A service company replaces glazed and composite roof panels on buses and vans, in its own halls and in customers' yards. It builds its own field equipment and needs a vacuum lifting frame gripper that hangs from a hoist. Panels are gently domed and come in many sizes. They often arrive facing the wrong way, so each must be turned half round under the hook and held there. Two fitters guide the lifter by hand, one at each end. Either must be able to grip, release and turn a panel from where he stands. One careless touch must never release it.

The lifter hangs in the textile sling of an existing 125 kg hoist. The only supply is compressed air, 6 bar and about 100 l/min, through a G1/4 connection. There is no electricity at the hook. Yards are damp. EN 13155 applies.

| Need | Target or limit |
|---|---|
| Rated load | 60 kg, carried level |
| Own mass | 60 kg at most |
| Holding force | twice the load at the vacuum where the warning starts |
| Spacing of outer grips | 550 x 320 to 1,000 x 650 mm, set without tools |
| Slope of each grip | 15° each way |
| Turning | 180°, locked within 0.5° each way |
| Handles | at least 580 mm from the centre at both ends; 250 N sideways push |
| Panel's centre of mass | up to 100 mm off, along the handles |
| Air supply lost | panel held for 5 minutes; audible warning for 30 s |
| Size when parked | 1,400 x 1,550 x 1,080 mm high, with hanging fitting |
| Volume and cost | 10 a year, €5,000 each |

---

**What the loads come to**

The panel weighs 589 N. With an estimated 53 kg of lifter, the hoist sees 1.1 kN, or 113 kg of its 125 kg. A panel 100 mm off centre puts 59 N m on the swivel. A 250 N push at a handle's end, 655 mm out, twists the locked swivel with 164 N m. These four figures size most of what follows.

**Decisions**

1. **An H-frame for the grips.** Four radial arms would be simpler, but sliding along them changes length and width together. An H sets each alone: two cross arms slide on a main beam, and two cup carriers slide on each arm. Cup spacing runs from 498 to 1,119 mm one way and from 284 to 737 mm the other.

2. **Four 140 mm bellows cups.** Each is rated 430 N at -60 kPa, so four hold 1,720 N, or 2.9 times the load. With the cups 320 mm apart and the panel 100 mm off centre, though, each near cup carries 239 N (589 x 260 / 320 / 2), and 430 N is only 1.8 times that. So the warning starts at -70 kPa, where a cup holds 502 N (430 x 70 / 60), or 2.1 times. The bellows follow a domed panel. Each cup hangs on two short tubes in cross clamps, which tilt well past 15° both ways.

3. **Steel tube for beam and arms.** The beam is 40 x 40 x 2.5. With a centred panel, each side carries about 353 N, arm and carriers included, at most 443 mm beyond the ribs: 156 N m, or 37 MPa. Mild steel takes the welds to the index plate's cheeks and to the arm sleeves, and is zinc-plated against damp.

4. **Levers that pinch the slides.** A plain screw would dent the tube. Instead, each sleeve is a bent U of 4 mm S355 with a tongue cut free in it. An M8 lever draws the tongue's ear towards a post and presses the tongue on the tube. The post stops short of the ear, so the force reaches the tube. At 5 N m the slides should resist 750 N or more, an estimate to be tested, against a 250 N push.

5. **The vacuum reservoir is the housing's frame.** A separate tank would be one more vessel to buy and carry. The housing needs a top and a bottom member anyway, so both are sealed 100 x 50 x 3 tubes, holding 2.4 litres together. Two bent channels join them. At 0.85 bar the wide wall sees about 67 MPa (0.085 x 97² / 8 x 6 / 3²).

6. **The swivel passes through the bottom tube.** Slung wholly below the housing, its spindle and rotary union would raise everything by 109 mm, to 1,090 mm, over the height limit. So a turned hub is welded through the tube. It holds two 6006 bearings with centres 51 mm apart. The off-centre panel loads each with 1.15 kN (59 N m / 0.051 m), and a push on the locked handles adds up to 2.8 kN at the lower one (1.7 kN x 83 / 51). Such a bearing carries about 8 kN at rest. A catch washer, 53 mm across, lands on the cap's 49 mm opening if a bearing fails.

7. **A pin locks the swivel.** A friction brake at 50 mm radius would need about 11 kN to hold 164 N m at a friction of 0.3. A 15.9 mm hardened pin at 97 mm radius takes 1.7 kN in side load instead. A 32 mm cylinder presses it down with 96 N at 1.2 bar and lifts it with 362 N at 6 bar. Four ramped blocks let it ride up and drop in every 90°. Climbing a ramp takes 4.4 N m before friction, perhaps 9 N m with it: about 13 N at a cup in the widest setting. In a 17 mm hole, the pin leaves 0.4° of play each way.

8. **An aluminium tube cage as handle.** Its tubes weigh 3.9 kg. In steel they would weigh 11.3 kg and take the lifter to just over 60 kg, its limit. One upper rail alone, 25 x 3, would see 155 MPa under the push (250 N x 635 mm / 1,022 mm³). The top bar brings in the second rail, which about halves this. Bought 25 mm die-cast clamps join the tubes. Welding would soften the aluminium, and castings of our own would need tools that ten lifters a year can't repay.

9. **Five hanging holes.** They lie 31 mm apart along the handles. The end hole shifts the hook by 62 mm, which balances a panel 117 mm off (62 x 113 / 60). Between holes, about 1° of tilt remains. A half turn carries the offset to the other side, though. A panel 100 mm off that has to be turned is best hung from the middle hole, where it lies about 4° out of level both ways (53 mm / 700 mm). So the holes can't stay, as the same check shows.

10. **Air powers grip, lock and alarm.** An ejector draws the vacuum, and an air-saving valve stops it at -80 kPa, 5 kPa short of what it can reach. The grip valve is bistable and stays put if air fails. Each end has four buttons. Green grips and black lifts the pin. The two red ones stand in separate boxes and are piped in series, so both must be held to release. A 0.75 litre receiver feeds the alarm while the lifter grips: a whistle while the vacuum is weaker than -70 kPa, a green indicator while it is deeper.

**Hoses**

- A 10 mm hose leads to the rotary union. Vacuum then passes through the spindle into a manifold that turns with the frame, so nothing winds up.
- Four 8 mm hoses loop from the manifold's four flow valves to the cups, with slack for the slides.
- The buttons' 4 mm lines run in spiral wrap beside the lower rails, held by twelve ties.

**Making ten a year**

- Reservoir tubes, beam, arms and cage: sawn from stock section, then drilled or milled where needed.
- Channels, covers, plates and sleeves: laser-cut, and bent where needed. The sleeves' inner bend radius is 4 mm, which suits the tubes' corners.
- Hub, spindle, spacers, lock spool, pin and bush, cup stems and flanges: turned. The hub is bored after welding, while the bottom tube is still open to the machine from above.
- Manifold and ramp blocks: milled.
- Finish: housing powder-coated, H-frame zinc-plated, cage left as bare aluminium.
- Bought: cups, bearings, cylinder, valves, ejector, gauge, buttons, tube clamps, levers and a 2 t shackle.

**Assembly and service**

1. Weld ports and caps to the reservoir tubes and the hub into the lower one. Bore it, then weld up, leak-test and coat the housing.
2. Push in bearings and spacers, and fit the cap and lock arm.
3. Bolt spindle and manifold to the beam, push the spindle up and lock its nut.
4. Fit the pneumatics and covers, then the lock cylinder with its pin.
5. Slide on arms and carriers, and add stop screws, levers and cups.
6. Clamp on the cage, hang the button boxes, lay the lines and fit the shackle.
7. Test for leaks, check that no single red button releases, try the alarm with the air off, and proof-load at 120 kg under a larger hoist, since the 125 kg one can't lift that.

Filters, strainer and regulators are reached behind the front cover. A worn cup unscrews while its clamp holds the stem.

**Check against the brief**

| Target | Verdict |
|---|---|
| 60 kg load | to be tested, at 120 kg |
| Own mass 60 kg | estimated 53 kg, within the limit but over my own aim of 48 kg; to be weighed with the new hanger, for which 7 kg are left |
| Twice the load | met at -70 kPa, where the warning starts: 3.4 with the panel centred (4 x 502 / 589), and 2.1 at 320 mm spacing with the panel 100 mm off, where each near cup carries 239 N against 502 N. With the cups sloped 15° it is 2.03 (502 x cos 15° / 239), so the switch may trip at most 0.9 kPa late: its tolerance has to be checked before release. Whether the ejector restarts before the whistle blows is to be tested |
| Grip spacing | met, 498 x 284 to 1,119 x 737 mm |
| Slope 15° | met, the clamps allow at least 54° each way |
| Turning and lock | turning met with the cup levers pointing inward, clear of the cage; lock to be tested: 0.4° of play leaves only 0.1° for errors in the holes' places |
| Handles | met for reach, 655 mm; push to be tested |
| Panel 100 mm off | met in one heading, up to 117 mm; missed through a half turn, about 4° out of level at best. The five holes must give way to a hanger that a hand screw shifts under load, 62 mm to each side like the end holes, and that stands in the middle during the turn; its height and mass have to be worked out |
| Held for 5 minutes | to be tested: falling from -80 to -45 kPa allows about 0.17 l/min of leakage into the reservoir |
| Warning for 30 s | about 36 s estimated, starting only once the vacuum has fallen to -70 kPa; to be tested. Missed while the vacuum holds, since losing the air alone sounds nothing: a valve that the failing supply opens must start a whistle, from a receiver of its own so that the vacuum warning keeps its air |
| Size | met as modelled, 1,260 x 1,378 x 981 mm; to be checked again with the new hanger, which has 99 mm of height left |
| Air, 6 bar and 100 l/min | G1/4 inlet fitted; the ejector's listed 80 l/min may be what it draws in, so the air it uses has to be confirmed |
| EN 13155 | to be tested; gauge and indicators face only the front fitter, so the rear cover needs a set too |
| €5,000 | not costed; bought clamps, stock sections and laser-cut sheet serve it |

**Weak spots, of which I accept all but the first and third**

- All four cups share one vacuum circuit, so a torn cup would drain the rest. Each of the manifold's four outlets therefore has a valve that shuts when air rushes in; a centred panel then hangs on two cups at 295 N each, against 502 N at -70 kPa, but an off-centre one, which can put 479 N on one cup (589 x 260 / 320), and gripping without tripping the valves, must be tested. A shut valve also hides its cup from the alarm, which taps the filter: the indicator can be green with only three cups holding. So the fitters must see all four bellows drawn in before they lift, and set the panel down if one slackens. At 1.7 times the load (502 / 295) watching isn't enough: each cup still needs a vacuum indicator on its own side of the valve. The model below still lacks these indicators, the rear cover's set, the air-loss warning and the movable hanger, and no lifter may be released until it has them all.
- There is no blow-off: a released panel waits for the bellows to refill.
- The pin may not lift while someone pushes hard on a handle. Friction from 1.7 kN at block and bush can exceed its 362 N pull. This stays open: unless the fitters agree to ease off first, the cylinder must grow.
- The rails' set screws take only 2 N m; more would dent the tube.

design.py (build123d, millimetres) builds the pieces and their assembly, and ends with product, the parts list, where each made piece names the folder of its shop programs. Its other words: bodies: what moves as one, the first standing still; joins: how the copies of a body hold; joints: a tree, each at 0 in the pose drawn; cables: drawn only; order: each copy with the way it comes from, and how far; show: about six seconds of the product at work; stands: false if it is held, hung or bolted down; mounted: what a wall, door or bench holds; carries: the load of its use; yearly: how many are made in a year; spec: the ratings, loads, sizes and flows of such a product; drives: what moves each axis; tools: tool points with their payload; tolerances: datums, sizes and fits that matter, by piece. Part 1 of 3:

FILE: design.py
"""Hoist-hung vacuum lifter for 60 kg: housing, handle cage, indexing swivel and an H-frame with four bellows cups."""
from functools import cache
from math import atan2, cos, degrees, hypot, radians, sin, tan

from build123d import *


# ---------------------------------------------------------------- sizes
G8, G8_PITCH = 9.73, 0.907  # G1/8 pipe thread, ISO 228
G4, G4_PITCH = 13.16, 1.337  # G1/4 pipe thread, ISO 228
G38, G38_PITCH = 16.66, 1.337  # G3/8 pipe thread, ISO 228
CLEAR = {3: 3.4, 4: 4.5, 5: 5.5, 6: 6.6, 8: 9}
SINK = {4: 9, 5: 11.2, 6: 13.5}  # countersinks for ISO 10642
WASHER_T = 1.6
WELD_GAP = 0.3

# Housing: two sealed tubes, which are the vacuum reservoir, joined by two channels
HOUSE_W, HOUSE_D, HOUSE_LOW, HOUSE_TOP = 320, 100, 360, 886
TANK_H, TANK_WALL, TANK_R, CAP_T = 50, 3, 6, 3
TANK_L = HOUSE_W - 2 * CAP_T
HOUSE_MID = (HOUSE_LOW + HOUSE_TOP) / 2
TANK_PORTS = {"ejector": (-44, 22), "valve": (44, 0), "switch": (76, 22), "link": (134, -28)}
DRAIN_AT = (-138, 0)  # in the floor of the bottom tube, into which the top tube drains
CHANNEL_X, CHANNEL_T = 158, 4
CHANNEL_L = HOUSE_TOP - HOUSE_LOW - 2 * TANK_H
CHANNEL_FLANGE, GUSSET_W, GUSSET_H = 32, 52, 40
PORT_BOSS, PORT_HOLE, SCREW_BOSS, LID_BOSS, CLAMP_PAD = (20, 20), 9, (12, 4), (14, 4), (50, 70, 3)  # welded on where a wall is too thin for its thread
G8_CORE, PORT_THREAD_L = 8.8, 8
EYE_T, EYE_W, EYE_FOOT_W, EYE_UP, EYE_DOWN, EYE_R = 10, 168, 148, 42, 42, 20
EYE_RISE, EYE_HOLE, EYE_PITCH, EYE_COUNT = 24, 16.5, 31, 5
HOOK_Z = HOUSE_TOP + EYE_RISE
TYPE_PLATE, TYPE_PLATE_AT = (90, 36, 0.5), (61, 862)
RACK_W, RACK_H, RACK_T, RACK_Z = 280, 72, 4, 698  # valve plate: its upper bar
RACK_COLUMN, RACK_FOOT = (-58, 72), (510, 560)  # its column, from x to x, and its lower bar, from z to z
RACK_Y = -HOUSE_D / 2 + CHANNEL_T + RACK_T

# Covers; places are (x, z)
COVER_W, COVER_LOW, COVER_HIGH, COVER_T, COVER_CLIP = 296, 400, 838, 2, (42, 26)
COVER_Y = HOUSE_D / 2 + COVER_T
COVER_SCREWS = [(120, -189), (138, 0), (120, 189)]  # from the housing's middle
INLET_AT, INLET_HOLE = (-73, 797), 16.5
GROMMETS, GROMMET_HOLE = [(-101, 495), (101, 495)], 17
SMALL_GROMMET, SMALL_GROMMET_HOLE = (46, 438), 13
VENT_AT, VENT_SLOT, VENT_PITCH, VENT_STEP, VENT_COUNT = (-65, 495), 2.6, 6.2, 7.4, 6
GAUGE_Z, GAUGE_D, INDICATOR_Z, PANEL_HOLE = 680, 63, (605, 554), 22.5  # 63 mm gauge, EN 837; 22 mm panel devices, IEC 60947-5-1
REGULATOR_Y, REGULATOR_Z, REGULATOR_SCREWS = 6, 722, (-12, 12)  # on two flush screws in the left channel
RECEIVER_D, RECEIVER_L, RECEIVER_AT, RECEIVER_OFF = 66, 250, (118, 621), 50.5  # 0.75 l of air for the alarm
RECEIVER_SCREWS, RECEIVER_FOOT_T = [(-40, -85), (-40, 85)], 3

# Bought pneumatic units: place, size, screw size, screw places, and ports as (x, z, hose); a port on the outline lies on that side
SMALL_VALVE, SMALL_SCREWS = (30, 20, 52), [(-10, 21), (10, -21)]
ON_COVER = {
    "Ejector": ((-90, 610), (44, 28, 70), 4, [(-15, 21), (15, 21)], {"air": (-6, 20, 6), "vacuum": (10, 6, 8)}),
    "Saver valve": ((13, 755), (36, 22, 30), 3, [(-4, 0), (4, 0)], {"air": (-11, -6, 6), "out": (-11, 7, 6), "pilot": (11, 0, 4)}),
    "Vacuum switch": ((108, 760), (20, 22, 34), 3, [(2, 8), (-1, -7)], {"sense": (-10, 11, 4), "out": (-10, 0, 4), "air": (-10, -11, 4)}),
    "Warning switch": ((-112, 555), (20, 22, 34), 3, [(0, 6), (0, -6)], {"air": (0, 11, 4), "out": (0, 0, 4), "sense": (0, -11, 4)}),
    "Grip valve": ((101, 625), (36, 24, 56), 4, [(0, 11), (0, -11)], {"tank": (-18, 14, 8), "cups": (-18, -6, 10), "grip": (-11, 28, 4), "release": (-11, -28, 4)}),
}
STATIONS = {-1: "rear", 1: "front"}
SIGNALS = {"grip": (-13, 14), "release": (-13, 0), "unlock": (13, -14)}  # each shuttle valve's inlet from the front station; that from the rear lies opposite
ON_RACK = {
    "Air distributor": ((-64, RACK_Z), (84, 20, 44), 4, [(-36, 0), (36, 0)],
                        {"left buttons": (-22, -11, 4), "indicator": (-7, -11, 4), "right buttons": (7, -11, 4), "lock": (22, -11, 4),
                         "receiver": (-22, 11, 4), "switch": (-9, 11, 4), "saver": (5, 11, 6), "in": (21, 11, 8)}),
    "Shuttle block": ((-26, 618), (60, 20, 48), 4, [(-25, 0), (25, 0)],
                      {f"{station}{key}": (side * x, z, 4) for key, (x, z) in SIGNALS.items() for station, side in (("rear ", -1), ("", 0), ("front ", 1))}),
    "Memory valve": ((0, RACK_Z), SMALL_VALVE, 4, SMALL_SCREWS,
                     {"air": (-7, 11, 4), "gripping": (7, 11, 4), "alarm": (-7, 0, 4), "released": (7, 0, 4), "grip": (-7, -11, 4), "release": (7, -11, 4)}),
    "Lock valve": ((36, RACK_Z), SMALL_VALVE, 4, SMALL_SCREWS, {"air": (-7, 11, 4), "up": (7, 11, 4), "pilot": (-7, -11, 4), "down": (7, -11, 4)}),
    "Lock regulator": ((2, 545), SMALL_VALVE, 4, SMALL_SCREWS, {"in": (7, 11, 4), "out": (-7, -11, 4)}),
    "Alarm valve": ((-40, 545), SMALL_VALVE, 4, SMALL_SCREWS, {"air": (7, 11, 4), "pilot": (-7, -11, 4), "indicator": (7, -11, 4)}),
    "Vacuum filter": ((46, 545), (40, 20, 60), 4, [(-15, 24), (15, 24)], {"valve": (-9, 30, 10), "cups": (9, -30, 10), "warning": (-13, -23, 4), "gauge": (13, -23, 4)}),
}
UNITS = {**ON_COVER, **ON_RACK}
SCREWED_UNDER = {"Ejector": ("Silencer", 12, G4, G4_PITCH), "Grip valve": ("Vent silencer", 7, G4, G4_PITCH), "Alarm valve": ("Whistle", 0, G8, G8_PITCH)}  # piece, x, thread
ON_FRONT = {"Vacuum filter": (34, 44), "Lock regulator": (14, 22)}  # the bowl and the knob, as diameter and length
EXHAUSTING = ("Vacuum switch", "Warning switch", "Memory valve", "Lock valve", "Lock regulator", "Alarm valve")
PORT_H, PORT_SINK = 7, 3
MINI_D, MINI_BORE, MINI_SOCKET, TEE_BODY, TEE_ARM, TEE_STEM, FORK_L = 8, 2.5, 9, 9, 13, 23, 28  # miniature push-in tee and Y for 4 mm hose
ALARM_TEE_TURN, BOX_TEE_TURN = 60, -20  # from upright, about the stem

# Swivel, inside: two 6006 bearings
BEARING_ID, BEARING_OD, BEARING_W, SPACER_L = 30, 55, 13, 38
INNER_RING, OUTER_RING = 37, 49
JOURNAL_D = BEARING_ID - 0.01  # to h6: a push fit in the bearings
COLLAR_D, COLLAR_L = 48.2, 10  # of the inner spacer
HUB_D, HUB_FLANGE_D, HUB_FLANGE_T, HUB_UP, HUB_SEAT = 72, 100, 12, 62, -4  # heights from the housing's underside
HUB_SPIGOT_D, HUB_SPIGOT_H, HUB_PCD, CAP_PCD, BEARING_CAP_T, CAP_SPIGOT_H = 58, 3, 80, 63.5, 4, 1.7
SEAT_Z = HOUSE_LOW + HUB_SEAT
STACK_H = 2 * BEARING_W + SPACER_L
CATCH_D, CATCH_STEP, CATCH_T, LOCKNUT_H = 53, 7, 4, 11
SPINDLE_FLANGE_D, SPINDLE_FLANGE_T, SPINDLE_BORE, SPINDLE_THREAD_L, SPINDLE_SCREW, SPINDLE_SINK, SPINDLE_SINK_D = 80, 20, 10, 25, 20, 9, 14
NOSE_D, NOSE_L, NOSE_GROOVE_D, NOSE_GROOVE_W, NOSE_GROOVE_AT = 20, 14, 16.8, 2.7, 9.5
PILOT_D, PILOT_L, PILOT_MOUTH = 22, 4.5, 23.5  # centres the spindle in the index plate; the nose's O-ring, 20.7 across, passes freely
MANIFOLD_W, MANIFOLD_H, MANIFOLD_PORT_X, MANIFOLD_PORT_Z, MANIFOLD_BORE_H = 56, 26, 8, 16, 20

# Index plate and lock
INDEX_Z, INDEX_T, INDEX_REACH, INDEX_ARM = 307, 5, 117, 96
INDEX_TOP = INDEX_Z + INDEX_T
RAMP_W, RAMP_H, RAMP_FLAT, RAMP_TOE, RAMP_HOLE, RAMP_MOUTH = 40, 20, 24, 3, 17, 20
LOCK_R = INDEX_REACH - RAMP_W / 2
LOCK_ARM_T, SPOOL_D, SPOOL_WAIST, SPOOL_H, SPOOL_FLANGE, SPOOL_HEAD = 10, 60, 28, 38, 5, 9
LOCK_ARM_Z = HOUSE_LOW - HUB_FLANGE_T - LOCK_ARM_T
SPOOL_Z = LOCK_ARM_Z + LOCK_ARM_T
CYL_W, CYL_H, CYL_PITCH, CYL_SINK, ROD_D, STROKE, ROD_OUT = 45, 53, 34, 7, 16, 20, 27  # compact cylinder, 32 bore
CYL_Z, CYL_PORTS, CYL_PORT_X = SPOOL_Z + SPOOL_H, (11, 44), 27
PIN_D, PIN_L, PIN_STUD, BUSH_D, BUSH_L = 15.9, 42, 11, 20, 20
SPINDLE_SHOULDER = SEAT_Z - INDEX_TOP
SPINDLE_TOP = SPINDLE_SHOULDER + STACK_H + SPINDLE_THREAD_L

# H-frame
BEAM, BEAM_WALL, BEAM_L, BEAM_Z = 40, 2.5, 1050, 250
SECTION_R, SQUARE_R = 4, 3  # corners of the hollow sections, EN 10219, and of the cut-outs that take them
ARM, ARM_WALL, ARM_L, ARM_X = 30, 2, 734, 466
SLIDE_PLAY, SLIDE_GAP = 0.9, 0.6  # in height, and at each side, for hollow section to EN 10219 (0.5) and the brake (0.3)
ARM_Z = BEAM_Z - BEAM / 2 - SLIDE_PLAY - ARM / 2
STOP_INSET, CARRIER_Y = 9, 310
CHEEK_X, CHEEK_T, CHEEK_W, CHEEK_FOOT_W, CHEEK_STRAIGHT, CHEEK_H = 55, 5, 122, 80, 20, 65
RIB_L, RIB_H = INDEX_REACH - CHEEK_X - CHEEK_T, INDEX_Z - BEAM_Z - BEAM / 2
SLEEVE_T, SLIT, EAR_R, EAR_TAPER, POST_AF = 4, 3, 10, 13, 22
# The ear stays clear of its post when it is drawn down, so the lever's force goes into the tube
POST_DROP, EAR_BLEND, LEVER_WASHER = 4, 6, (8.4, 17, 3)
# Sleeves: tube, length, depth of the legs, length at their foot, half the tongue, depth of its slits, reach of its ear
ARM_SLEEVE = (BEAM, 84, 77, 58, 22, 26, 36)
CARRIER_SLEEVE = (ARM, 80, ARM + SLIDE_PLAY, 80, 23, 22, 32)
ARM_POST_H, CARRIER_POST_H = BEAM - POST_DROP, ARM - POST_DROP
CARRIER_T, CARRIER_W, CARRIER_L = 8, 52, 84
CARRIER_Z = ARM_Z - ARM / 2 - SLIDE_PLAY - CARRIER_T

# Tube clamps for 25 mm tube
TUBE, TUBE_WALL, CLAMP_BORE, CLAMP_D, CLAMP_L, SOCKET_L, CORNER_L, CROSS_OFFSET = 25, 2, 25.1, 40, 40, 60, 41, 33
LUG_BOLT, LUG_TIP, LUG_H, LUG_SEAT, SOCKET_LUG = 25, 34, 32, 8.5, 46
CORNER_WEB, CORNER_WEB_T = 12, 10
FOOT_H, FOOT_T, FOOT_SIZE, FOOT_HOLES = 32, 6, (52, 75), (35, 53)

# Cup holders and cups
HOLDER_L, HOLDER_WALL, HOLDER_OUT, HOLDER_ALONG = 104, 3, 57, 55
PITCH_Z = CARRIER_Z - FOOT_H
ROLL_Z, ROLL_X = PITCH_Z - CROSS_OFFSET, ARM_X + HOLDER_OUT
CUP_X, CUP_Y = ROLL_X + CROSS_OFFSET, CARRIER_Y + HOLDER_ALONG
CUP_D, CUP_H, CUP_TOP_D, CUP_NECK_D, CUP_FOLD_Z, CUP_NECK_Z, CUP_RIM = 140, 56, 110, 102, 31, 15, 7
CUP_WALL, CUP_ROOF, CUP_STROKE, CUP_RIBS, CUP_RIB = 2.5, 11, 20, 6, (17, 40, 5)  # the ribs, from radius to radius and their width, carry the work
CUP_PLATE_D, CUP_PLATE_T, CUP_PLATE_SINK, CUP_BOSS_D, CUP_BOSS_H, SCREEN_D, SCREEN_T = 90, 3, 4, 32, 15, 22, 1
CUP_SEAL, CUP_GROOVE = (20, 2), (20, 25.6, 1.5)  # O-ring and its groove in the boss
CONE_D, CONE_H, CONE_RIM, CONE_TOP_D = 74, 17, 5, 27
STEM_L, STEM_BORE = 88, G8_CORE
SHANK_D, SHANK_L, SHANK_THREAD_L, SHANK_GROOVE_D, SHANK_GROOVE_W, SHANK_GROOVE_AT = G38, 29, 15, 14.6, 2, 6
SEAT_D, SEAT_L = 17, 11.5

# Cage and button boxes
CAGE_X, CAGE_Y, RAIL_TOP, RAIL_LOW, RAIL_END = CHANNEL_X + FOOT_H, 655, 790, 457, 253
UPPER_RAIL_L, LOWER_RAIL_L, POST_L = 2 * CAGE_Y + CORNER_L, 2 * CAGE_Y - CLAMP_D, RAIL_TOP - RAIL_END - CLAMP_D
TOP_BAR_L, BOTTOM_BAR_L = 2 * CAGE_X - CLAMP_D, 2 * CAGE_X + CLAMP_L + 2
HANDLE_WALL = 3  # of the upper rails, on which set screws bear
BOX_X, BOX_Y, BOX_W, BOX_D, BOX_H, BOX_T = 121, 603, 40, 82, 118, 1.5
BOX_BACK_T, BOX_SEAM, BOX_LID_T, BOX_FLOOR_T, BOX_LIP, BOX_HOSE_HOLE, BOX_HOSE_Z, BOX_SCREW_X = 12, 1, 4, 3, 1.5, 18, 105, 11
BUTTON_Z, BUTTON_TRAVEL = (85, 41), 4
LINK_T, LINK_W, LINK_RING, LINK_EAR, LINK_EAR_T, LINK_SCREW, LINK_SLOT, LINK_GAP, LINK_CLEAR = 8, 22, 37, 26, 8, 21, 26, 1, 4.2
LINK_L = hypot(CAGE_X - BOX_X, CAGE_Y - BOX_Y)
LINK_Z = RAIL_LOW - CLAMP_L / 2 - 0.5 - LINK_T
BOX_Z = LINK_Z - BOX_LID_T - BOX_H
BUNDLE, BUNDLE_OFF, TIES = 11, (16.5, 8), (-460, -315, -200, 105, 270, 435)
BRANCH, BRANCH_WAY, SWELL_D, SWELL = (137, -99, 493), (1, -0.7, -0.15), 20, (-34, 14)  # a bundle branches at the outlets of its Y; the wrap swells over this, from and to

UP, DOWN = (Align.CENTER, Align.CENTER, Align.MIN), (Align.CENTER, Align.CENTER, Align.MAX)
SIDES, CORNERS = (-1, 1), [(-1, -1), (1, -1), (-1, 1), (1, 1)]


def circle_of(pcd, count=4, start=45):
    return [(pcd / 2 * cos(radians(start + k * 360 / count)), pcd / 2 * sin(radians(start + k * 360 / count))) for k in range(count)]


def square_of(w, h):
    return [(sx * w / 2, sy * h / 2) for sx, sy in CORNERS]


def turned(profile):
    """A solid of revolution about Z from (radius, z) corners."""
    with BuildPart() as p:
        with BuildSketch(Plane.XZ):
            Polygon(*profile, align=None)
        revolve(axis=Axis.Z)
    return p.part


def ring(bore, outside, length, edge=0.5):
    r, big = bore / 2, outside / 2
    return turned([(r + edge, 0), (big - edge, 0), (big, edge), (big, length - edge), (big - edge, length), (r + edge, length), (r, length - edge), (r, edge)])


def round_tube(length, wall=TUBE_WALL):
    with BuildPart() as p:
        with BuildSketch():
            Circle(TUBE / 2)
            Circle(TUBE / 2 - wall, mode=Mode.SUBTRACT)
        extrude(amount=length / 2, both=True)
    return p.part


def box_tube(w, h, wall, r, length):
    """Hollow section along X."""
    with BuildPart() as p:
        with BuildSketch(Plane.YZ):
            RectangleRounded(w, h, r)
            RectangleRounded(w - 2 * wall, h - 2 * wall, r - wall, mode=Mode.SUBTRACT)
        extrude(amount=length / 2, both=True)
    return p.part


# ---------------------------------------------------------------- housing
def make_top_tube():
    with BuildPart() as p:
        add(box_tube(HOUSE_D, TANK_H, TANK_WALL, TANK_R, TANK_L))
        with Locations([(x, y, -TANK_H / 2) for x, y in TANK_PORTS.values()]):
            Cylinder(PORT_HOLE / 2, TANK_WALL, align=UP, mode=Mode.SUBTRACT)
    return p.part


def make_bottom_tube():
    with BuildPart() as p:
        add(box_tube(HOUSE_D, TANK_H, TANK_WALL, TANK_R, TANK_L))
        Cylinder((HUB_D + WELD_GAP) / 2, TANK_H, mode=Mode.SUBTRACT)
        with Locations((*TANK_PORTS["link"], TANK_H / 2)):
            Cylinder(PORT_HOLE / 2, TANK_WALL, align=DOWN, mode=Mode.SUBTRACT)
        with Locations((*DRAIN_AT, -TANK_H / 2)):
            Cylinder(PORT_HOLE / 2, TANK_WALL, align=UP, mode=Mode.SUBTRACT)
    return p.part


def make_tube_cap():
    with BuildPart() as p:
        with BuildSketch():
            RectangleRounded(HOUSE_D, TANK_H, TANK_R)
        extrude(amount=CAP_T)
    return p.part


def tapped_boss(d, height, thread_d):
    with BuildPart() as p:
        Cylinder(d / 2, height, align=UP)
        Hole(thread_d / 2)
    return p.part


def make_port_boss():
    """A weld-in G1/8 socket; its sealing face (ISO 1179-1) and its thread lie clear of the seam's heat"""
    (d, top), core = PORT_BOSS, G8_CORE / 2
    return turned([(core, 0), (d / 2, 0), (d / 2, top - 0.5), (d / 2 - 0.5, top), (G8 / 2, top), (G8 / 2, top - PORT_THREAD_L), (core, top - PORT_THREAD_L)])


def make_screw_boss():
    return tapped_boss(*SCREW_BOSS, 5)


def make_clamp_pad():
    with BuildPart() as p:
        with BuildSketch():
            RectangleRounded(*CLAMP_PAD[:2], 4)
            with Locations(square_of(*FOOT_HOLES)):
                Circle(6 / 2, mode=Mode.SUBTRACT)
        extrude(amount=CLAMP_PAD[2])
    return p.part


def channel_edge():
    """A flange's free edge as (width from the web's outside, z): it widens to a gusset at each end."""
    half, taper = CHANNEL_L / 2, GUSSET_W - CHANNEL_FLANGE
    low = [(GUSSET_W, -half), (GUSSET_W, -half + GUSSET_H), (CHANNEL_FLANGE, -half + GUSSET_H + taper)]
    return low + [(w, -z) for w, z in reversed(low)]


CHANNEL_CLAMP_HOLES = [(y, rail - HOUSE_MID + z) for rail in (RAIL_LOW, RAIL_TOP) for y, z in square_of(*FOOT_HOLES)]
REGULATOR_HOLES = [(-REGULATOR_Y, REGULATOR_Z - HOUSE_MID + z) for z in REGULATOR_SCREWS]


def side_channel(regulator):
    """The web's outside lies at x = 0, the flanges point to -X."""
    with BuildPart() as p:
        with BuildSketch() as section:
            with Locations((-GUSSET_W, 0)):
                RectangleRounded(2 * GUSSET_W, HOUSE_D, 2 * CHANNEL_T)
                RectangleRounded(2 * (GUSSET_W - CHANNEL_T), HOUSE_D - 2 * CHANNEL_T, CHANNEL_T, mode=Mode.SUBTRACT)
        extrude(amount=CHANNEL_L / 2, both=True)
        with BuildSketch(Plane.XZ):
            Polygon(*[(-w, z) for w, z in channel_edge()], (1, CHANNEL_L / 2), (1, -CHANNEL_L / 2), align=None)
            with Locations([(x - CHANNEL_X, z) for x, z in COVER_SCREWS]):
                Circle(5 / 2, mode=Mode.SUBTRACT)
        extrude(amount=HOUSE_D, both=True, mode=Mode.INTERSECT)
        with BuildSketch(Plane.YZ):
            with Locations(CHANNEL_CLAMP_HOLES):
                Circle(6 / 2)
        extrude(amount=-CHANNEL_T, mode=Mode.SUBTRACT)
        if regulator:
            with Locations([Plane((0, y, z), z_dir=(1, 0, 0)) for y, z in REGULATOR_HOLES]):
                CounterSinkHole(CLEAR[4] / 2, SINK[4] / 2, CHANNEL_T, 90)
    return p.part


def make_left_channel():
    return side_channel(True)


def make_right_channel():
    return side_channel(False)


def make_lifting_plate():
    """It straddles the top tube, whose top lies at y = 0."""
    with BuildPart() as p:
        with BuildSketch() as s:
            Polygon((-EYE_FOOT_W / 2, -EYE_DOWN), (EYE_FOOT_W / 2, -EYE_DOWN), (EYE_W / 2, EYE_UP), (-EYE_W / 2, EYE_UP), align=None)
            fillet(s.vertices(), EYE_R)
            RectangleRounded(HOUSE_D + WELD_GAP, 2 * EYE_DOWN, TANK_R, align=(Align.CENTER, Align.MAX), mode=Mode.SUBTRACT)
            with Locations((0, EYE_RISE)), GridLocations(EYE_PITCH, 0, EYE_COUNT, 1):
                Circle(EYE_HOLE / 2, mode=Mode.SUBTRACT)
        extrude(amount=EYE_T)
    return p.part


def unit_screws(name):
    (x, z), _, _, screws, _ = UNITS[name]
    return [(x + dx, z + dz) for dx, dz in screws]


RECEIVER_HOLES = [(RECEIVER_AT[0] + x, RECEIVER_AT[1] + z) for x, z in RECEIVER_SCREWS]
RACK_HOLES = [(x, z - RACK_Z) for x, z in [place for name in ON_RACK for place in unit_screws(name)] + RECEIVER_HOLES]


def make_valve_plate():
    """Two bars and a column, which leave room for the units on the rear cover"""
    end, bar, (left, right), (low, high) = RACK_W / 2, RACK_H / 2, RACK_COLUMN, (z - RACK_Z for z in RACK_FOOT)
    with BuildPart() as p:
        with BuildSketch() as s:
            Polygon((-end, -bar), (left, -bar), (left, low), (end, low), (end, high), (right, high), (right, -bar), (end, -bar), (end, bar), (-end, bar), align=None)
            fillet(s.vertices(), 3)
            with Locations(RACK_HOLES):
                Circle(4 / 2, mode=Mode.SUBTRACT)
        extrude(amount=RACK_T)
    return p.part


def cover_blank():
    """Drawn as seen from the rear: y is the height above the housing's middle."""
    w, low, high, (top, foot) = COVER_W / 2, COVER_LOW - HOUSE_MID, COVER_HIGH - HOUSE_MID, COVER_CLIP
    right = [(w - foot, low), (w, low + foot), (w, high - top), (w - top, high)]
    with BuildSketch() as s:
        Polygon(*right, *[(-x, y) for x, y in reversed(right)], align=None)
        fillet(s.vertices(), 10)
        with Locations([(side * x, z) for side in SIDES for x, z in COVER_SCREWS]):
            Circle(6 / 2, mode=Mode.SUBTRACT)
    return s.sketch


def make_rear_cover():
    holes = [(INLET_AT, INLET_HOLE), (SMALL_GROMMET, SMALL_GROMMET_HOLE), *[(g, GROMMET_HOLE) for g in GROMMETS]]
    holes += [(place, CLEAR[UNITS[name][2]]) for name in ON_COVER for place in unit_screws(name)]
    with BuildPart() as p:
        with BuildSketch():
            add(cover_blank())
            for (x, z), d in holes:
                with Locations((x, z - HOUSE_MID)):
                    Circle(d / 2, mode=Mode.SUBTRACT)
            for k in range(VENT_COUNT):
                with Locations((VENT_AT[0], VENT_AT[1] - HOUSE_MID - k * VENT_PITCH)):
                    if k:
                        SlotCenterToCenter(k * VENT_STEP, VENT_SLOT, mode=Mode.SUBTRACT)
                    else:
                        Circle(3.2 / 2, mode=Mode.SUBTRACT)
        extrude(amount=COVER_T)
    return p.part


def make_front_cover():
    with BuildPart() as p:
        with BuildSketch():
            add(cover_blank())
            with Locations((0, GAUGE_Z - HOUSE_MID)):
                Circle((GAUGE_D + 1) / 2, mode=Mode.SUBTRACT)
            with Locations([(0, z - HOUSE_MID) for z in INDICATOR_Z]):
                Circle(PANEL_HOLE / 2, mode=Mode.SUBTRACT)
        extrude(amount=COVER_T)
    return p.part


def make_type_plate():
    with BuildPart() as p:
        with BuildSketch():
            RectangleRounded(*TYPE_PLATE[:2], 1)
        extrude(amount=TYPE_PLATE[2])
    return p.part


# ---------------------------------------------------------------- swivel and lock
CAP_SCREW_DEPTH, ARM_SCREW_DEPTH, ARM_DRILL_DEPTH = 10, 7.5, 9


def make_hub():
    """The flange's top, which meets the bottom tube, lies at z = 0."""
    foot, bore, lip = -HUB_FLANGE_T - HUB_SPIGOT_H, BEARING_OD / 2, OUTER_RING / 2
    with BuildPart() as p:
        add(turned([(lip, foot), (HUB_SPIGOT_D / 2 - 0.5, foot), (HUB_SPIGOT_D / 2, foot + 0.5), (HUB_SPIGOT_D / 2, -HUB_FLANGE_T),
                    (HUB_FLANGE_D / 2 - 1, -HUB_FLANGE_T), (HUB_FLANGE_D / 2, 1 - HUB_FLANGE_T), (HUB_FLANGE_D / 2, 0), (HUB_D / 2, 0),
                    (HUB_D / 2, HUB_UP - 0.5), (HUB_D / 2 - 0.5, HUB_UP), (bore + 0.6, HUB_UP), (bore, HUB_UP - 0.6), (bore, HUB_SEAT), (lip, HUB_SEAT)]))
        with Locations([(x, y, -HUB_FLANGE_T) for x, y in circle_of(HUB_PCD)]):  # blind, since the reservoir lies behind them
            Cylinder(6 / 2, ARM_SCREW_DEPTH, align=UP, mode=Mode.SUBTRACT)
            Cylinder(5 / 2, ARM_DRILL_DEPTH, align=UP, mode=Mode.SUBTRACT)
        with Locations([(x, y, HUB_UP) for x, y in circle_of(CAP_PCD)]):
            Cylinder(4 / 2, CAP_SCREW_DEPTH, align=DOWN, mode=Mode.SUBTRACT)
            Cylinder(3.3 / 2, CAP_SCREW_DEPTH + 2, align=DOWN, mode=Mode.SUBTRACT)
    return p.part


def make_inner_spacer():
    """Its collar keeps it within 0.5 of the axis in the outer spacer until the spindle comes in"""
    bore, rim, collar, edge = BEARING_ID / 2 + 0.1, (INNER_RING - 1) / 2, COLLAR_D / 2, 0.5
    shoulder = (SPACER_L - COLLAR_L) / 2
    low = [(bore, edge), (bore + edge, 0), (rim - edge, 0), (rim, edge), (rim, shoulder), (collar - edge, shoulder), (collar, shoulder + edge)]
    return turned(low + [(r, SPACER_L - z) for r, z in reversed(low)])


def make_outer_spacer():
    return ring(OUTER_RING, BEARING_OD - 0.2, SPACER_L)


def make_bearing_cap():
    spigot = BEARING_OD / 2 - 0.1
    with BuildPart() as p:
        add(turned([(OUTER_RING / 2, -CAP_SPIGOT_H), (spigot - 0.4, -CAP_SPIGOT_H), (spigot, 0.4 - CAP_SPIGOT_H), (spigot, 0), (HUB_D / 2 + 1, 0),
                    (HUB_D / 2 + 1, BEARING_CAP_T), (OUTER_RING / 2, BEARING_CAP_T)]))
        with Locations(circle_of(CAP_PCD)):
            Cylinder(CLEAR[4] / 2, BEARING_CAP_T, align=UP, mode=Mode.SUBTRACT)
    return p.part


def make_catch_washer():  # lands on the cap if a bearing fails
    bore, top = BEARING_ID / 2 + 0.1, CATCH_STEP + CATCH_T
    return turned([(bore, 0), (INNER_RING / 2, 0), (INNER_RING / 2, CATCH_STEP), (CATCH_D / 2, CATCH_STEP), (CATCH_D / 2, top), (bore, top)])


UNION_THREAD_L, UNION_DRILL, UNION_DRILL_L = 11, 11.8, 15


def make_spindle():
    """The flange's underside lies at z = 0."""
    nose, groove, r, bore = NOSE_D / 2 - 0.05, NOSE_GROOVE_D / 2, JOURNAL_D / 2, SPINDLE_BORE / 2
    low, high, pilot = -NOSE_GROOVE_AT - NOSE_GROOVE_W / 2, -NOSE_GROOVE_AT + NOSE_GROOVE_W / 2, PILOT_D / 2 - 0.05
    with BuildPart() as p:
        add(turned([(bore, -NOSE_L), (nose - 1, -NOSE_L), (nose, 1.5 - NOSE_L), (nose, low), (groove, low), (groove, high), (nose, high),
                    (nose, -PILOT_L), (pilot - 0.5, -PILOT_L), (pilot, 0.5 - PILOT_L), (pilot, 0),
                    (SPINDLE_FLANGE_D / 2, 0), (SPINDLE_FLANGE_D / 2, SPINDLE_FLANGE_T - 1), (SPINDLE_FLANGE_D / 2 - 1, SPINDLE_FLANGE_T),
                    (INNER_RING / 2, SPINDLE_FLANGE_T), (INNER_RING / 2, SPINDLE_SHOULDER), (r, SPINDLE_SHOULDER), (r, SPINDLE_TOP - 1.2), (r - 1.2, SPINDLE_TOP), (bore, SPINDLE_TOP)]))
        with Locations((0, 0, SPINDLE_TOP)):
            Cylinder(G4 / 2, UNION_THREAD_L, align=DOWN, mode=Mode.SUBTRACT)
            Cylinder(UNION_DRILL / 2, UNION_DRILL_L, align=DOWN, mode=Mode.SUBTRACT)
        with Locations([(x, y, SPINDLE_FLANGE_T) for x, y in square_of(2 * SPINDLE_SCREW, 2 * SPINDLE_SCREW)]):
            CounterBoreHole(CLEAR[8] / 2, SPINDLE_SINK_D / 2, SPINDLE_SINK, SPINDLE_FLANGE_T)
    return p.part


def make_manifold():  # also the nut of the spindle's four screws
    with BuildPart() as p:
        Box(MANIFOLD_W, MANIFOLD_W, MANIFOLD_H, align=DOWN)
        CounterSinkHole(NOSE_D / 2, NOSE_D / 2 + 1, MANIFOLD_BORE_H, 90)
        with Locations(square_of(2 * SPINDLE_SCREW, 2 * SPINDLE_SCREW)):
            Cylinder(8 / 2, MANIFOLD_H, align=DOWN, mode=Mode.SUBTRACT)
        for sx, sy in CORNERS:
            with Locations(Plane((sx * MANIFOLD_PORT_X, sy * MANIFOLD_W / 2, -MANIFOLD_PORT_Z), z_dir=(0, -sy, 0))):
                Cylinder(G8 / 2, 8, align=UP, mode=Mode.SUBTRACT)
                Cylinder(STEM_BORE / 2, MANIFOLD_W / 2, align=UP, mode=Mode.SUBTRACT)
    return p.part


CYL_HOLES = square_of(CYL_PITCH, CYL_PITCH)


def make_lock_arm():
    with BuildPart() as p:
        with BuildSketch():
            lean = (HUB_FLANGE_D - SPOOL_D) / 2 / LOCK_R
            nx, ny = (1 - lean ** 2) ** 0.5, -lean
            big, small = HUB_FLANGE_D / 2, SPOOL_D / 2
            with BuildLine():
                ThreePointArc((big * nx, big * ny), (0, big), (-big * nx, big * ny))
                Line((-big * nx, big * ny), (-small * nx, small * ny - LOCK_R))
                ThreePointArc((-small * nx, small * ny - LOCK_R), (0, -LOCK_R - small), (small * nx, small * ny - LOCK_R))
                Line((small * nx, small * ny - LOCK_R), (big * nx, big * ny))
            make_face()
            Circle((HUB_SPIGOT_D + 0.3) / 2, mode=Mode.SUBTRACT)
            with Locations((0, -LOCK_R)):
                Circle(BUSH_D / 2, mode=Mode.SUBTRACT)
        extrude(amount=LOCK_ARM_T)
        with Locations([Plane((x, y, 0), z_dir=(0, 0, -1)) for x, y in circle_of(HUB_PCD)]):
            CounterSinkHole(CLEAR[6] / 2, SINK[6] / 2, LOCK_ARM_T, 90)
        with Locations([Plane((x, y - LOCK_R, 0), z_dir=(0, 0, -1)) for x, y in CYL_HOLES]):
            CounterSinkHole(CLEAR[5] / 2, SINK[5] / 2, LOCK_ARM_T, 90)
    return p.part


def make_lock_spool():
    bore, big, waist, top = BUSH_D / 2 + 0.05, SPOOL_D / 2, SPOOL_WAIST / 2, SPOOL_H - SPOOL_HEAD
    with BuildPart() as p:
        add(turned([(bore + 0.5, 0), (big, 0), (big, SPOOL_FLANGE), (waist, SPOOL_FLANGE), (waist, top), (big, top), (big, SPOOL_H), (bore, SPOOL_H), (bore, 0.5)]))
        with Locations(CYL_HOLES):
            Cylinder(CLEAR[5] / 2, SPOOL_FLANGE, align=UP, mode=Mode.SUBTRACT)
        with Locations([(x, y, top) for x, y in CYL_HOLES]):
            Cylinder(5 / 2, SPOOL_HEAD, align=UP, mode=Mode.SUBTRACT)
    return p.part


BUSH_PRESS = 0.04


def make_guide_bush():
    return ring(ROD_D, BUSH_D + BUSH_PRESS, BUSH_L, 0.4)


PIN_DOME, PIN_RELIEF, PIN_RELIEF_D, TOMMY_D, TOMMY_Z = 10, 2.5, 6.2, 4, -7


def dome_height(r):
    return PIN_DOME - (PIN_DOME ** 2 - r ** 2) ** 0.5


def make_lock_pin():
    """The shoulder that meets the piston rod lies at z = 0. The ramps touch only its domed end, at 4.3 from the axis"""
    r, neck = PIN_D / 2, PIN_RELIEF_D / 2
    rim = (r, dome_height(r) - PIN_L)
    with BuildPart() as p:
        with BuildSketch(Plane.XZ):
            with BuildLine():
                TangentArc((0, -PIN_L), rim, tangent=(1, 0))
                Polyline(rim, (r, 0), (neck, 0), (neck, PIN_RELIEF), (4, PIN_RELIEF), (4, PIN_STUD - 1), (3, PIN_STUD), (0, PIN_STUD), (0, -PIN_L))
            make_face()
        revolve(axis=Axis.Z)
        with Locations((0, 0, TOMMY_Z)):
            Cylinder(TOMMY_D / 2, PIN_D + 2, rotation=(0, 90, 0), mode=Mode.SUBTRACT)
    return p.part


# ---------------------------------------------------------------- H-frame
def make_index_plate():
    half, root = INDEX_ARM / 2, INDEX_REACH - RAMP_W
    quarter = [(root, -half), (INDEX_REACH, -half), (INDEX_REACH, half), (root, half)]
    with BuildPart() as p:
        with BuildSketch():
            Polygon(*[(c * x - s * y, s * x + c * y) for c, s in ((1, 0), (0, 1), (-1, 0), (0, -1)) for x, y in quarter], align=None)
            with Locations(square_of(2 * SPINDLE_SCREW, 2 * SPINDLE_SCREW)):
                Circle(CLEAR[8] / 2, mode=Mode.SUBTRACT)
            with Locations(circle_of(2 * LOCK_R, start=0)):  # drilled in line with the blocks, and a drain for them
                Circle(RAMP_HOLE / 2, mode=Mode.SUBTRACT)
        extrude(amount=INDEX_T)
        with Locations((0, 0, INDEX_T)):
            CounterSinkHole(PILOT_D / 2, PILOT_MOUTH / 2, INDEX_T, 90)
    return p.part


RAMP_OUTLINE = [(-INDEX_ARM / 2, 0), (INDEX_ARM / 2, 0), (INDEX_ARM / 2, RAMP_TOE), (RAMP_FLAT / 2, RAMP_H), (-RAMP_FLAT / 2, RAMP_H), (-INDEX_ARM / 2, RAMP_TOE)]


def make_ramp_block():
    with BuildPart() as p:
        with BuildSketch(Plane.XZ):
            Polygon(*RAMP_OUTLINE, align=None)
        extrude(amount=RAMP_W / 2, both=True)
        with Locations((0, 0, RAMP_H)):
            CounterSinkHole(RAMP_HOLE / 2, RAMP_MOUTH / 2, RAMP_H, 90)
    return p.part


def make_cheek():
    """It saddles the beam; its top edge lies at y = 0."""
    right = [(CHEEK_FOOT_W / 2, -CHEEK_H), (CHEEK_W / 2, -CHEEK_STRAIGHT), (CHEEK_W / 2, 0)]
    with BuildPart() as p:
        with BuildSketch():
            Polygon(*right, *[(-x, y) for x, y in reversed(right)], align=None)
            with Locations((0, -RIB_H)):
                RectangleRounded(BEAM + WELD_GAP, BEAM, SQUARE_R, align=(Align.CENTER, Align.MAX), mode=Mode.SUBTRACT)
        extrude(amount=CHEEK_T)
    return p.part


def make_rib():
    with BuildPart() as p:
        with BuildSketch():
            Rectangle(RIB_L, RIB_H)
        extrude(amount=CHEEK_T)
    return p.part


def slide_tube(size, wall, length):
    with BuildPart() as p:
        add(box_tube(size, size, wall, SECTION_R, length))
        with Locations([(side * (length / 2 - STOP_INSET), 0, size / 2) for side in SIDES]):
            Cylinder(CLEAR[5] / 2, wall, align=DOWN, mode=Mode.SUBTRACT)
    return p.part


def make_main_beam():
    return slide_tube(BEAM, BEAM_WALL, BEAM_L)


def make_cross_arm():
    return slide_tube(ARM, ARM_WALL, ARM_L)


FOOT_GAP = (ARM + WELD_GAP) / 2
FOOT_DEPTH = 55  # the leg that is bent first must clear the gooseneck punch


def tongue(tube, half, ear):
    """The tongue's free end and its ear, seen from above."""
    root = tube / 2 + SLIDE_GAP - SLEEVE_T
    with BuildSketch() as s:
        Polygon((-half, 0), (-half, -root), (-EAR_R, -root - EAR_TAPER), (-EAR_R, -ear), (EAR_R, -ear), (EAR_R, -root - EAR_TAPER), (half, -root), (half, 0), align=None)
        fillet(s.vertices().filter_by_position(Axis.Y, -root - EAR_TAPER - 0.1, -root + 0.1), EAR_BLEND)
        with Locations((0, -ear)):
            Circle(EAR_R)
            Circle(CLEAR[8] / 2, mode=Mode.SUBTRACT)
    return s.sketch


def sleeve_leg(tube, length, legs, foot, half, slits, ear):
    """The closed leg, seen from the side; the tube's top lies at y = 0."""
    right = [(foot / 2, -legs), (length / 2, -tube), (length / 2, SLEEVE_T)] if foot < length else [(length / 2, -legs), (length / 2, SLEEVE_T)]
    with BuildSketch() as s:
        Polygon(*right, *[(-x, y) for x, y in reversed(right)], align=None)
    return s.sketch


def sleeve_window(tube, length, legs, foot, half, slits, ear):
    """What is cut from the other leg, which stands on two feet beside the ear."""
    below = [(length, -legs), (length, -FOOT_DEPTH), (FOOT_GAP, -FOOT_DEPTH)] if legs > FOOT_DEPTH else [(FOOT_GAP, -legs)]
    right = [*below, (FOOT_GAP, -tube + 6), (half + SLIT, -tube + 16), (half + SLIT, SLEEVE_T)]
    with BuildSketch() as s:
        Polygon(*right, *[(-x, y) for x, y in reversed(right)], align=None)
    return s.sketch


ARM_WINDOW_Y = ARM_Z - BEAM_Z - BEAM / 2


def sleeve(sizes):
    """A bent U on a tube along X, whose top lies at z = 0. The ear points to -Y; drawn down, it pinches the tube with the tongue."""
    tube, length, legs, foot, half, slits, ear = sizes
    inside = tube + 2 * SLIDE_GAP
    with BuildPart() as p:
        with BuildSketch(Plane.YZ):
            with Locations((0, -legs)):
                RectangleRounded(inside + 2 * SLEEVE_T, 2 * (legs + SLEEVE_T), 2 * SLEEVE_T)
                RectangleRounded(inside, 2 * legs, SLEEVE_T, mode=Mode.SUBTRACT)
        extrude(amount=length / 2, both=True)
        extrude(Plane.XZ * sleeve_leg(*sizes), amount=tube, both=True, mode=Mode.INTERSECT)
        extrude(Plane.XZ * sleeve_window(*sizes), amount=tube, dir=(0, -1, 0), mode=Mode.SUBTRACT)
        with BuildSketch(Plane.XZ):
            with Locations([(side * (half + SLIT / 2), 0) for side in SIDES]):
                SlotOverall(2 * slits, SLIT, rotation=90)
        extrude(amount=-tube, mode=Mode.SUBTRACT)
        extrude(tongue(tube, half, ear), amount=SLEEVE_T, dir=(0, 0, 1))
        if legs > tube + ARM:
            with BuildSketch(Plane.XZ):
                with Locations((0, ARM_WINDOW_Y)):
                    RectangleRounded(2 * FOOT_GAP, 2 * FOOT_GAP, SQUARE_R)
            extrude(amount=-tube, mode=Mode.SUBTRACT)
    return p.part


def make_arm_sleeve():
    return sleeve(ARM_SLEEVE)


def make_carrier_sleeve():
    return sleeve(CARRIER_SLEEVE)


def clamp_post(height):
    with BuildPart() as p:
        with BuildSketch():
            RegularPolygon(POST_AF / 2, 6, major_radius=False)
            Circle(8 / 2, mode=Mode.SUBTRACT)
        extrude(amount=height)
    return p.part


def make_arm_post():
    return clamp_post(ARM_POST_H)


def make_carrier_post():
    return clamp_post(CARRIER_POST_H)


CARRIER_HOLES = square_of(FOOT_HOLES[1], FOOT_HOLES[0])


def make_carrier_plate():
    """The arm runs along X; the tab under the post points to -Y."""
    with BuildPart() as p:
        with BuildSketch() as s:
            Rectangle(CARRIER_L, CARRIER_W)
            Rectangle(POST_AF + 12, CARRIER_SLEEVE[-1] + POST_AF / 2 + 3, align=(Align.CENTER, Align.MAX))
            fillet(s.vertices(), 4)
            with Locations(CARRIER_HOLES):
                Circle(6 / 2, mode=Mode.SUBTRACT)
        extrude(amount=CARRIER_T)
    return p.part


# ---------------------------------------------------------------- cups
def make_holder_tube():
    return round_tube(HOLDER_L, HOLDER_WALL)


STEM_THREAD_L, SHANK_SEAT = 8, SEAT_D / 2 - 0.03


def make_cup_stem():
    """The shoulder that meets the flange lies at z = 0."""
    r, groove, bore, screw = TUBE / 2, SHANK_GROOVE_D / 2, STEM_BORE / 2, SHANK_D / 2
    low, high = -SHANK_GROOVE_AT - SHANK_GROOVE_W / 2, -SHANK_GROOVE_AT + SHANK_GROOVE_W / 2
    return turned([(bore, -SHANK_L), (screw - 1.1, -SHANK_L), (screw, 1.1 - SHANK_L), (screw, -SEAT_L), (SHANK_SEAT, 1 - SEAT_L),
                   (SHANK_SEAT, low), (groove, low), (groove, high), (SHANK_SEAT, high), (SHANK_SEAT, 0),
                   (r, 0), (r, STEM_L - 1), (r - 1, STEM_L), (G8 / 2, STEM_L), (G8 / 2, STEM_L - STEM_THREAD_L), (bore, STEM_L - STEM_THREAD_L)])

def make_cup_flange():
    bore = SEAT_D / 2
    return turned([(bore, 0), (CONE_D / 2, 0), (CONE_D / 2, CONE_RIM - 1), (CONE_D / 2 - 1, CONE_RIM), (CONE_D / 2 - 4, CONE_RIM), (CONE_TOP_D / 2, CONE_H), (bore + 0.8, CONE_H), (bore, CONE_H - 0.8)])


# ---------------------------------------------------------------- cage and button boxes
def make_upper_rail():
    return round_tube(UPPER_RAIL_L, HANDLE_WALL)


def make_lower_rail():
    return round_tube(LOWER_RAIL_L)


def make_cage_post():
    return round_tube(POST_L)


def make_top_bar():
    return round_tube(TOP_BAR_L)


def make_bottom_bar():
    return round_tube(BOTTOM_BAR_L)


def link_half(arm):
    """Half of the collar on the post, on the +X side of its split."""
    with BuildSketch() as s:
        Circle(LINK_RING / 2)
        Rectangle(2 * (LINK_GAP + LINK_EAR_T), 2 * LINK_EAR)
        if arm:
            with Locations((LINK_L / 2, 0)):
                SlotCenterToCenter(LINK_L, LINK_W)
            with Locations((LINK_L - LINK_SLOT / 2 + 1, 0)):
                SlotCenterToCenter(LINK_SLOT, CLEAR[6], mode=Mode.SUBTRACT)
        Circle(CLAMP_BORE / 2, mode=Mode.SUBTRACT)
        with Locations((LINK_GAP, 0)):
            Rectangle(LINK_RING, 3 * LINK_EAR, align=(Align.MAX, Align.CENTER), mode=Mode.SUBTRACT)
    return s.sketch


def link_piece(arm, hole):
    with BuildPart() as p:
        extrude(link_half(arm), amount=LINK_T)
        with Locations([(LINK_GAP, side * LINK_SCREW, LINK_T / 2) for side in SIDES]):
            Cylinder(hole / 2, 3 * LINK_EAR_T, rotation=(0, 90, 0), mode=Mode.SUBTRACT)
    return p.part


def make_box_link():
    return link_piece(True, 4)


def make_link_cap():
    return link_piece(False, LINK_CLEAR)


BOX_TUBE, BOX_SIDE = 80, BOX_D - BOX_BACK_T - BOX_SEAM
BOX_BACK_Y = (BOX_D - BOX_BACK_T) / 2


def make_box_shell():
    """The front, with the buttons, faces -Y."""
    with BuildPart() as p:
        with BuildSketch():
            with Locations((0, BOX_SIDE - BOX_D / 2)):
                RectangleRounded(BOX_W, 2 * BOX_SIDE, 2 * BOX_T)
                RectangleRounded(BOX_W - 2 * BOX_T, 2 * (BOX_SIDE - BOX_T), BOX_T, mode=Mode.SUBTRACT)
                Rectangle(BOX_W, BOX_SIDE, align=(Align.CENTER, Align.MIN), mode=Mode.SUBTRACT)
        extrude(amount=BOX_H)
        with BuildSketch(Plane.XZ):
            with Locations([(0, z) for z in BUTTON_Z]):
                Circle(PANEL_HOLE / 2)
        extrude(amount=BOX_D, mode=Mode.SUBTRACT)
    return p.part


def make_box_lid():
    with BuildPart() as p:
        with BuildSketch():
            RectangleRounded(BOX_W + 2 * BOX_LIP, BOX_D + 2 * BOX_LIP, 4)
            Circle(6 / 2, mode=Mode.SUBTRACT)
        extrude(amount=BOX_LID_T)
    return p.part


def make_lid_boss():
    return tapped_boss(*LID_BOSS, 6)


def make_box_floor():
    with BuildPart() as p:
        with BuildSketch():
            RectangleRounded(BOX_W + BOX_LIP, BOX_D + BOX_LIP, 3)
            with Locations([(side * BOX_SCREW_X, BOX_BACK_Y) for side in SIDES]):
                Circle(CLEAR[4] / 2, mode=Mode.SUBTRACT)
        extrude(amount=BOX_FLOOR_T)
    return p.part


BOX_BACK_H, BOX_SCREW_DEPTH, BOX_HOSE_MOUTH = BOX_H - 1, 11, BOX_HOSE_HOLE + 2


def make_box_back():
    with BuildPart() as p:
        Box(BOX_W, BOX_BACK_T, BOX_BACK_H, align=UP)
        with Locations([Plane((0, side * BOX_BACK_T / 2, BOX_HOSE_Z), z_dir=(0, side, 0)) for side in SIDES]):
            CounterSinkHole(BOX_HOSE_HOLE / 2, BOX_HOSE_MOUTH / 2, BOX_BACK_T, 90)
        with Locations([(side * BOX_SCREW_X, 0, 0) for side in SIDES]):
            Cylinder(4 / 2, BOX_SCREW_DEPTH, align=UP, mode=Mode.SUBTRACT)
            Cylinder(3.3 / 2, BOX_SCREW_DEPTH + 2, align=UP, mode=Mode.SUBTRACT)
    return p.part


# ---------------------------------------------------------------- bought: tube clamps
def at(origin, z_dir=(0, 0, 1), x_dir=None):
    return Plane(origin, x_dir=x_dir, z_dir=z_dir).location


# Each lug's frame: X points from the tube's axis to the bolt, Z runs along the bolt.
CORNER_LUGS = [at((SOCKET_LUG, 0, 0), (0, 0, 1), (0, 1, 0)), at((0, 0, -SOCKET_LUG), (1, 0, 0), (0, 1, 0))]
TEE_LUGS = [at((0, 0, 0), (0, 1, 0), (-1, 0, 0)), at((SOCKET_LUG, 0, 0), (0, 0, 1), (0, 1, 0))]
FLANGE_LUGS = [at((0, 0, 0), (0, 0, 1), (1, 0, 0))]
CROSS_LUGS = [at((0, 0, 0), (0, 0, 1), (1, 0, 0)), at((-CROSS_OFFSET, 0, 0), (0, 1, 0), (-1, 0, 0))]
SET_SCREW_AT = at((-CLAMP_D / 2 * sin(radians(45)), 0, CLAMP_D / 2 * cos(radians(45))), (-1, 0, 1))


@cache
def lug():
    side = [(10, -14), (26, -11.5), (LUG_TIP, -6.5)]
    with BuildPart() as p:
        with BuildSketch() as s:
            Polygon(*side, *[(x, -y) for x, y in reversed(side)], align=None)
            fillet(s.vertices().filter_by(lambda v: v.X > 20), 3)
        extrude(amount=LUG_H / 2, both=True)
    return p.part


@cache
def lug_cut(slit):
    """The slit, the bolt's hole and the two hexagon pockets."""
    with BuildPart() as p:
        Box(LUG_TIP + 1, slit, 2, align=(Align.MIN, Align.CENTER, Align.CENTER))
        with Locations((LUG_BOLT, 0, 0)):
            Cylinder(8.4 / 2, LUG_H)
        for side in SIDES:
            with BuildSketch(Plane.XY.offset(side * LUG_SEAT)):
                with Locations((LUG_BOLT, 0)):
                    RegularPolygon(13.3 / 2, 6, major_radius=False, rotation=30)
            extrude(amount=side * LUG_H / 2)
    return p.part


def clamp_body(barrels, bores, lugs, slit, more=()):
    """Barrels and bores are (place, from, to) along the place's Z."""
    with BuildPart() as p:
        for place, a, b in barrels:
            with Locations(place * Pos(0, 0, a)):
                Cylinder(CLAMP_D / 2, b - a, align=UP)
        for shape in (*more, *[place * lug() for place in lugs]):
            add(shape)
        for place, a, b in bores:
            with Locations(place * Pos(0, 0, a)):
                Cylinder(CLAMP_BORE / 2, b - a, align=UP, mode=Mode.SUBTRACT)
        for place in lugs:
            add(place * lug_cut(slit), mode=Mode.SUBTRACT)
    return p.part


ALONG_X, ALONG_Y, ALONG_Z = at((0, 0, 0), (1, 0, 0), (0, 1, 0)), at((0, 0, 0), (0, 1, 0), (0, 0, 1)), Location()


def socket(place):
    """A barrel that grows from the middle of a cross barrel."""
    return place * turned([(0, 0), (CLAMP_D / 2 - 0.6, 0), (CLAMP_D / 2, SOCKET_L / 2), (CLAMP_D / 2, SOCKET_L), (0, SOCKET_L)])


def make_corner_clamp():
    """The rail runs through along Y; sockets point to +X and -Z, with a web between them."""
    down, through, crotch = at((0, 0, 0), (0, 0, -1), (0, 1, 0)), (ALONG_Y, -CORNER_L / 2, CORNER_L / 2), CLAMP_D / 2 - 2
    with BuildPart() as p:
        add(clamp_body([through], [through, (ALONG_X, CLAMP_D / 2, SOCKET_L), (down, CLAMP_D / 2, SOCKET_L)], CORNER_LUGS, CLAMP_L + 4, [socket(ALONG_X), socket(down)]))
        with BuildSketch(Plane.XZ):
            Polygon((crotch, -crotch), (crotch, -crotch - 2 - CORNER_WEB), (crotch + 2 + CORNER_WEB, -crotch), align=None)
        extrude(amount=CORNER_WEB_T / 2, both=True)
        with Locations(SET_SCREW_AT):
            Cylinder(8 / 2, CLAMP_D / 2, mode=Mode.SUBTRACT)
    return p.part


def make_tee_clamp():
    """The through bore runs along Z; the socket points to +X."""
    through = (ALONG_Z, -CLAMP_L / 2, CLAMP_L / 2)
    return clamp_body([through], [through, (ALONG_X, CLAMP_D / 2, SOCKET_L)], TEE_LUGS, CLAMP_L + 4, [socket(ALONG_X)])


def make_flange_clamp():
    """The bore runs along Y; the foot's face lies at x = -FOOT_H."""
    with BuildPart() as foot:
        with BuildSketch(Plane.YZ.offset(-FOOT_H)):
            RectangleRounded(*FOOT_SIZE, 5)
            with Locations(square_of(*FOOT_HOLES)):
                Circle(7 / 2, mode=Mode.SUBTRACT)
        extrude(amount=FOOT_T)
        with BuildSketch(Plane.YZ.offset(-FOOT_H)):
            RectangleRounded(CLAMP_L - 4, LUG_H, 5)
        extrude(amount=FOOT_H)
    through = (ALONG_Y, -CLAMP_L / 2, CLAMP_L / 2)
    return clamp_body([through], [through], FLANGE_LUGS, CLAMP_L + 4, [foot.part])


def make_cross_clamp():
    """One bore runs along Y, the other along Z at x = -CROSS_OFFSET."""
    bores = [(ALONG_Y, -CLAMP_L / 2, CLAMP_L / 2), (Pos(-CROSS_OFFSET, 0, 0), -CLAMP_L / 2, CLAMP_L / 2)]
    waist = ALONG_X * turned([(0, -CROSS_OFFSET), (17, -CROSS_OFFSET), (17, 0), (0, 0)])
    return clamp_body(bores, bores, CROSS_LUGS, CLAMP_L + 4, [waist])


def make_tube_plug():
    """Its ribs are larger than the tube's bore, and bend as it goes in."""
    tip, root = TUBE / 2 - HANDLE_WALL + 0.25, TUBE / 2 - HANDLE_WALL - 1.5
    ribs = [corner for z in (-3, -6.5, -10) for corner in ((root, z), (tip, z), (tip, z - 0.5), (root, z - 1))]
    return turned([(0, 4), (TUBE / 2 - 3, 3.6), (TUBE / 2, 2), (TUBE / 2, 0), (root, 0), *ribs, (root, -12), (root - 1.2, -12), (root - 1.2, 2.2), (0, 2.5)])


def make_cable_tie():
    """Round the rail at the origin and the bundle on +X."""
    apart, big, small = hypot(*BUNDLE_OFF), TUBE / 2, BUNDLE / 2 + 0.3
    lean = (big - small) / apart
    nx, ny = lean, (1 - lean ** 2) ** 0.5
    with BuildPart() as p:
        for grow, mode in ((1.2, Mode.ADD), (0, Mode.SUBTRACT)):
            a, b = big + grow, small + grow
            with BuildSketch():
                with BuildLine():
                    ThreePointArc((a * nx, a * ny), (-a, 0), (a * nx, -a * ny))
                    Line((a * nx, -a * ny), (apart + b * nx, -b * ny))
                    ThreePointArc((apart + b * nx, -b * ny), (apart + b, 0), (apart + b * nx, b * ny))
                    Line((apart + b * nx, b * ny), (a * nx, a * ny))
                make_face()
            extrude(amount=2, both=True, mode=mode)
        with Locations((0, -big - 3, 0)):
            Box(6, 5, 6)
    return p.part


# ---------------------------------------------------------------- bought: suction cups
def make_cup_plate():
    """Vulcanised into the cup; the top of its G3/8 boss, on which the flange seats, lies at z = 0"""
    bore, boss, big, (inner, outer, deep) = G38 / 2, CUP_BOSS_D / 2, CUP_PLATE_D / 2, CUP_GROOVE
    top, low = -CUP_PLATE_SINK, -CUP_PLATE_SINK - CUP_PLATE_T
    return turned([(bore, 0), (inner / 2, 0), (inner / 2, -deep), (outer / 2, -deep), (outer / 2, 0), (boss, 0), (boss, top), (big, top), (big, low), (boss, low),
                   (boss, -CUP_BOSS_H), (SCREEN_D / 2, -CUP_BOSS_H), (SCREEN_D / 2, SCREEN_T - CUP_BOSS_H), (bore, SCREEN_T - CUP_BOSS_H)])


def make_cup_screen():
    with BuildPart() as p:
        with BuildSketch():
            Circle(SCREEN_D / 2)
            with GridLocations(4.6, 4.6, 3, 3):
                Rectangle(4, 4, mode=Mode.SUBTRACT)
        extrude(amount=SCREEN_T)
    return p.part


def cup_profile():
    """The outer and the inner skin, each from the lip up, as (radius, z)."""
    big, neck, top, step, across = CUP_D / 2, CUP_NECK_D / 2, CUP_TOP_D / 2, CUP_H - CUP_RIM, 1.6 * CUP_WALL
    outer = [(big, 0), (big, 0.6), (neck, CUP_NECK_Z), (big + 2, CUP_FOLD_Z), (neck + 1, step - 2), (neck + 1, step), (top, step), (top, CUP_H)]
    inner = [(big - 0.6, 0), (neck - across, CUP_NECK_Z), (big + 2 - across, CUP_FOLD_Z), (neck + 1 - across, CUP_H - CUP_ROOF)]
    return outer, inner


def make_suction_cup():
    (outer, inner), (start, end, wide) = cup_profile(), CUP_RIB
    boss, plate, top = CUP_BOSS_D / 2, CUP_PLATE_D / 2, CUP_H - CUP_PLATE_SINK
    round_plate = [(boss, CUP_H), (boss, top), (plate, top), (plate, top - CUP_PLATE_T), (boss, top - CUP_PLATE_T), (boss, CUP_H - CUP_ROOF)]
    with BuildPart() as p:
        with BuildSketch(Plane.XZ) as s:
            Polygon(*outer, *round_plate, *reversed(inner), align=None)
            for (r, z), radius in ((outer[2], 2), (inner[1], 2 + CUP_WALL), (outer[3], 6), (inner[2], 6 - CUP_WALL), (outer[-1], 1.5)):
                fillet(s.vertices().sort_by_distance((r, z, 0))[0], radius)
        revolve(axis=Axis.Z)
        with Locations((0, 0, CUP_STROKE)), PolarLocations((start + end) / 2, CUP_RIBS):
            Box(end - start, wide, CUP_H - CUP_ROOF - CUP_STROKE, align=UP)
    return p.part


# ---------------------------------------------------------------- bought: fasteners, levers, shackle, bearings
HEADS = {3: (5.5, 2.5), 4: (7, 3), 5: (8.5, 4), 6: (10, 5), 8: (13, 6)}  # ISO 4762: head and key
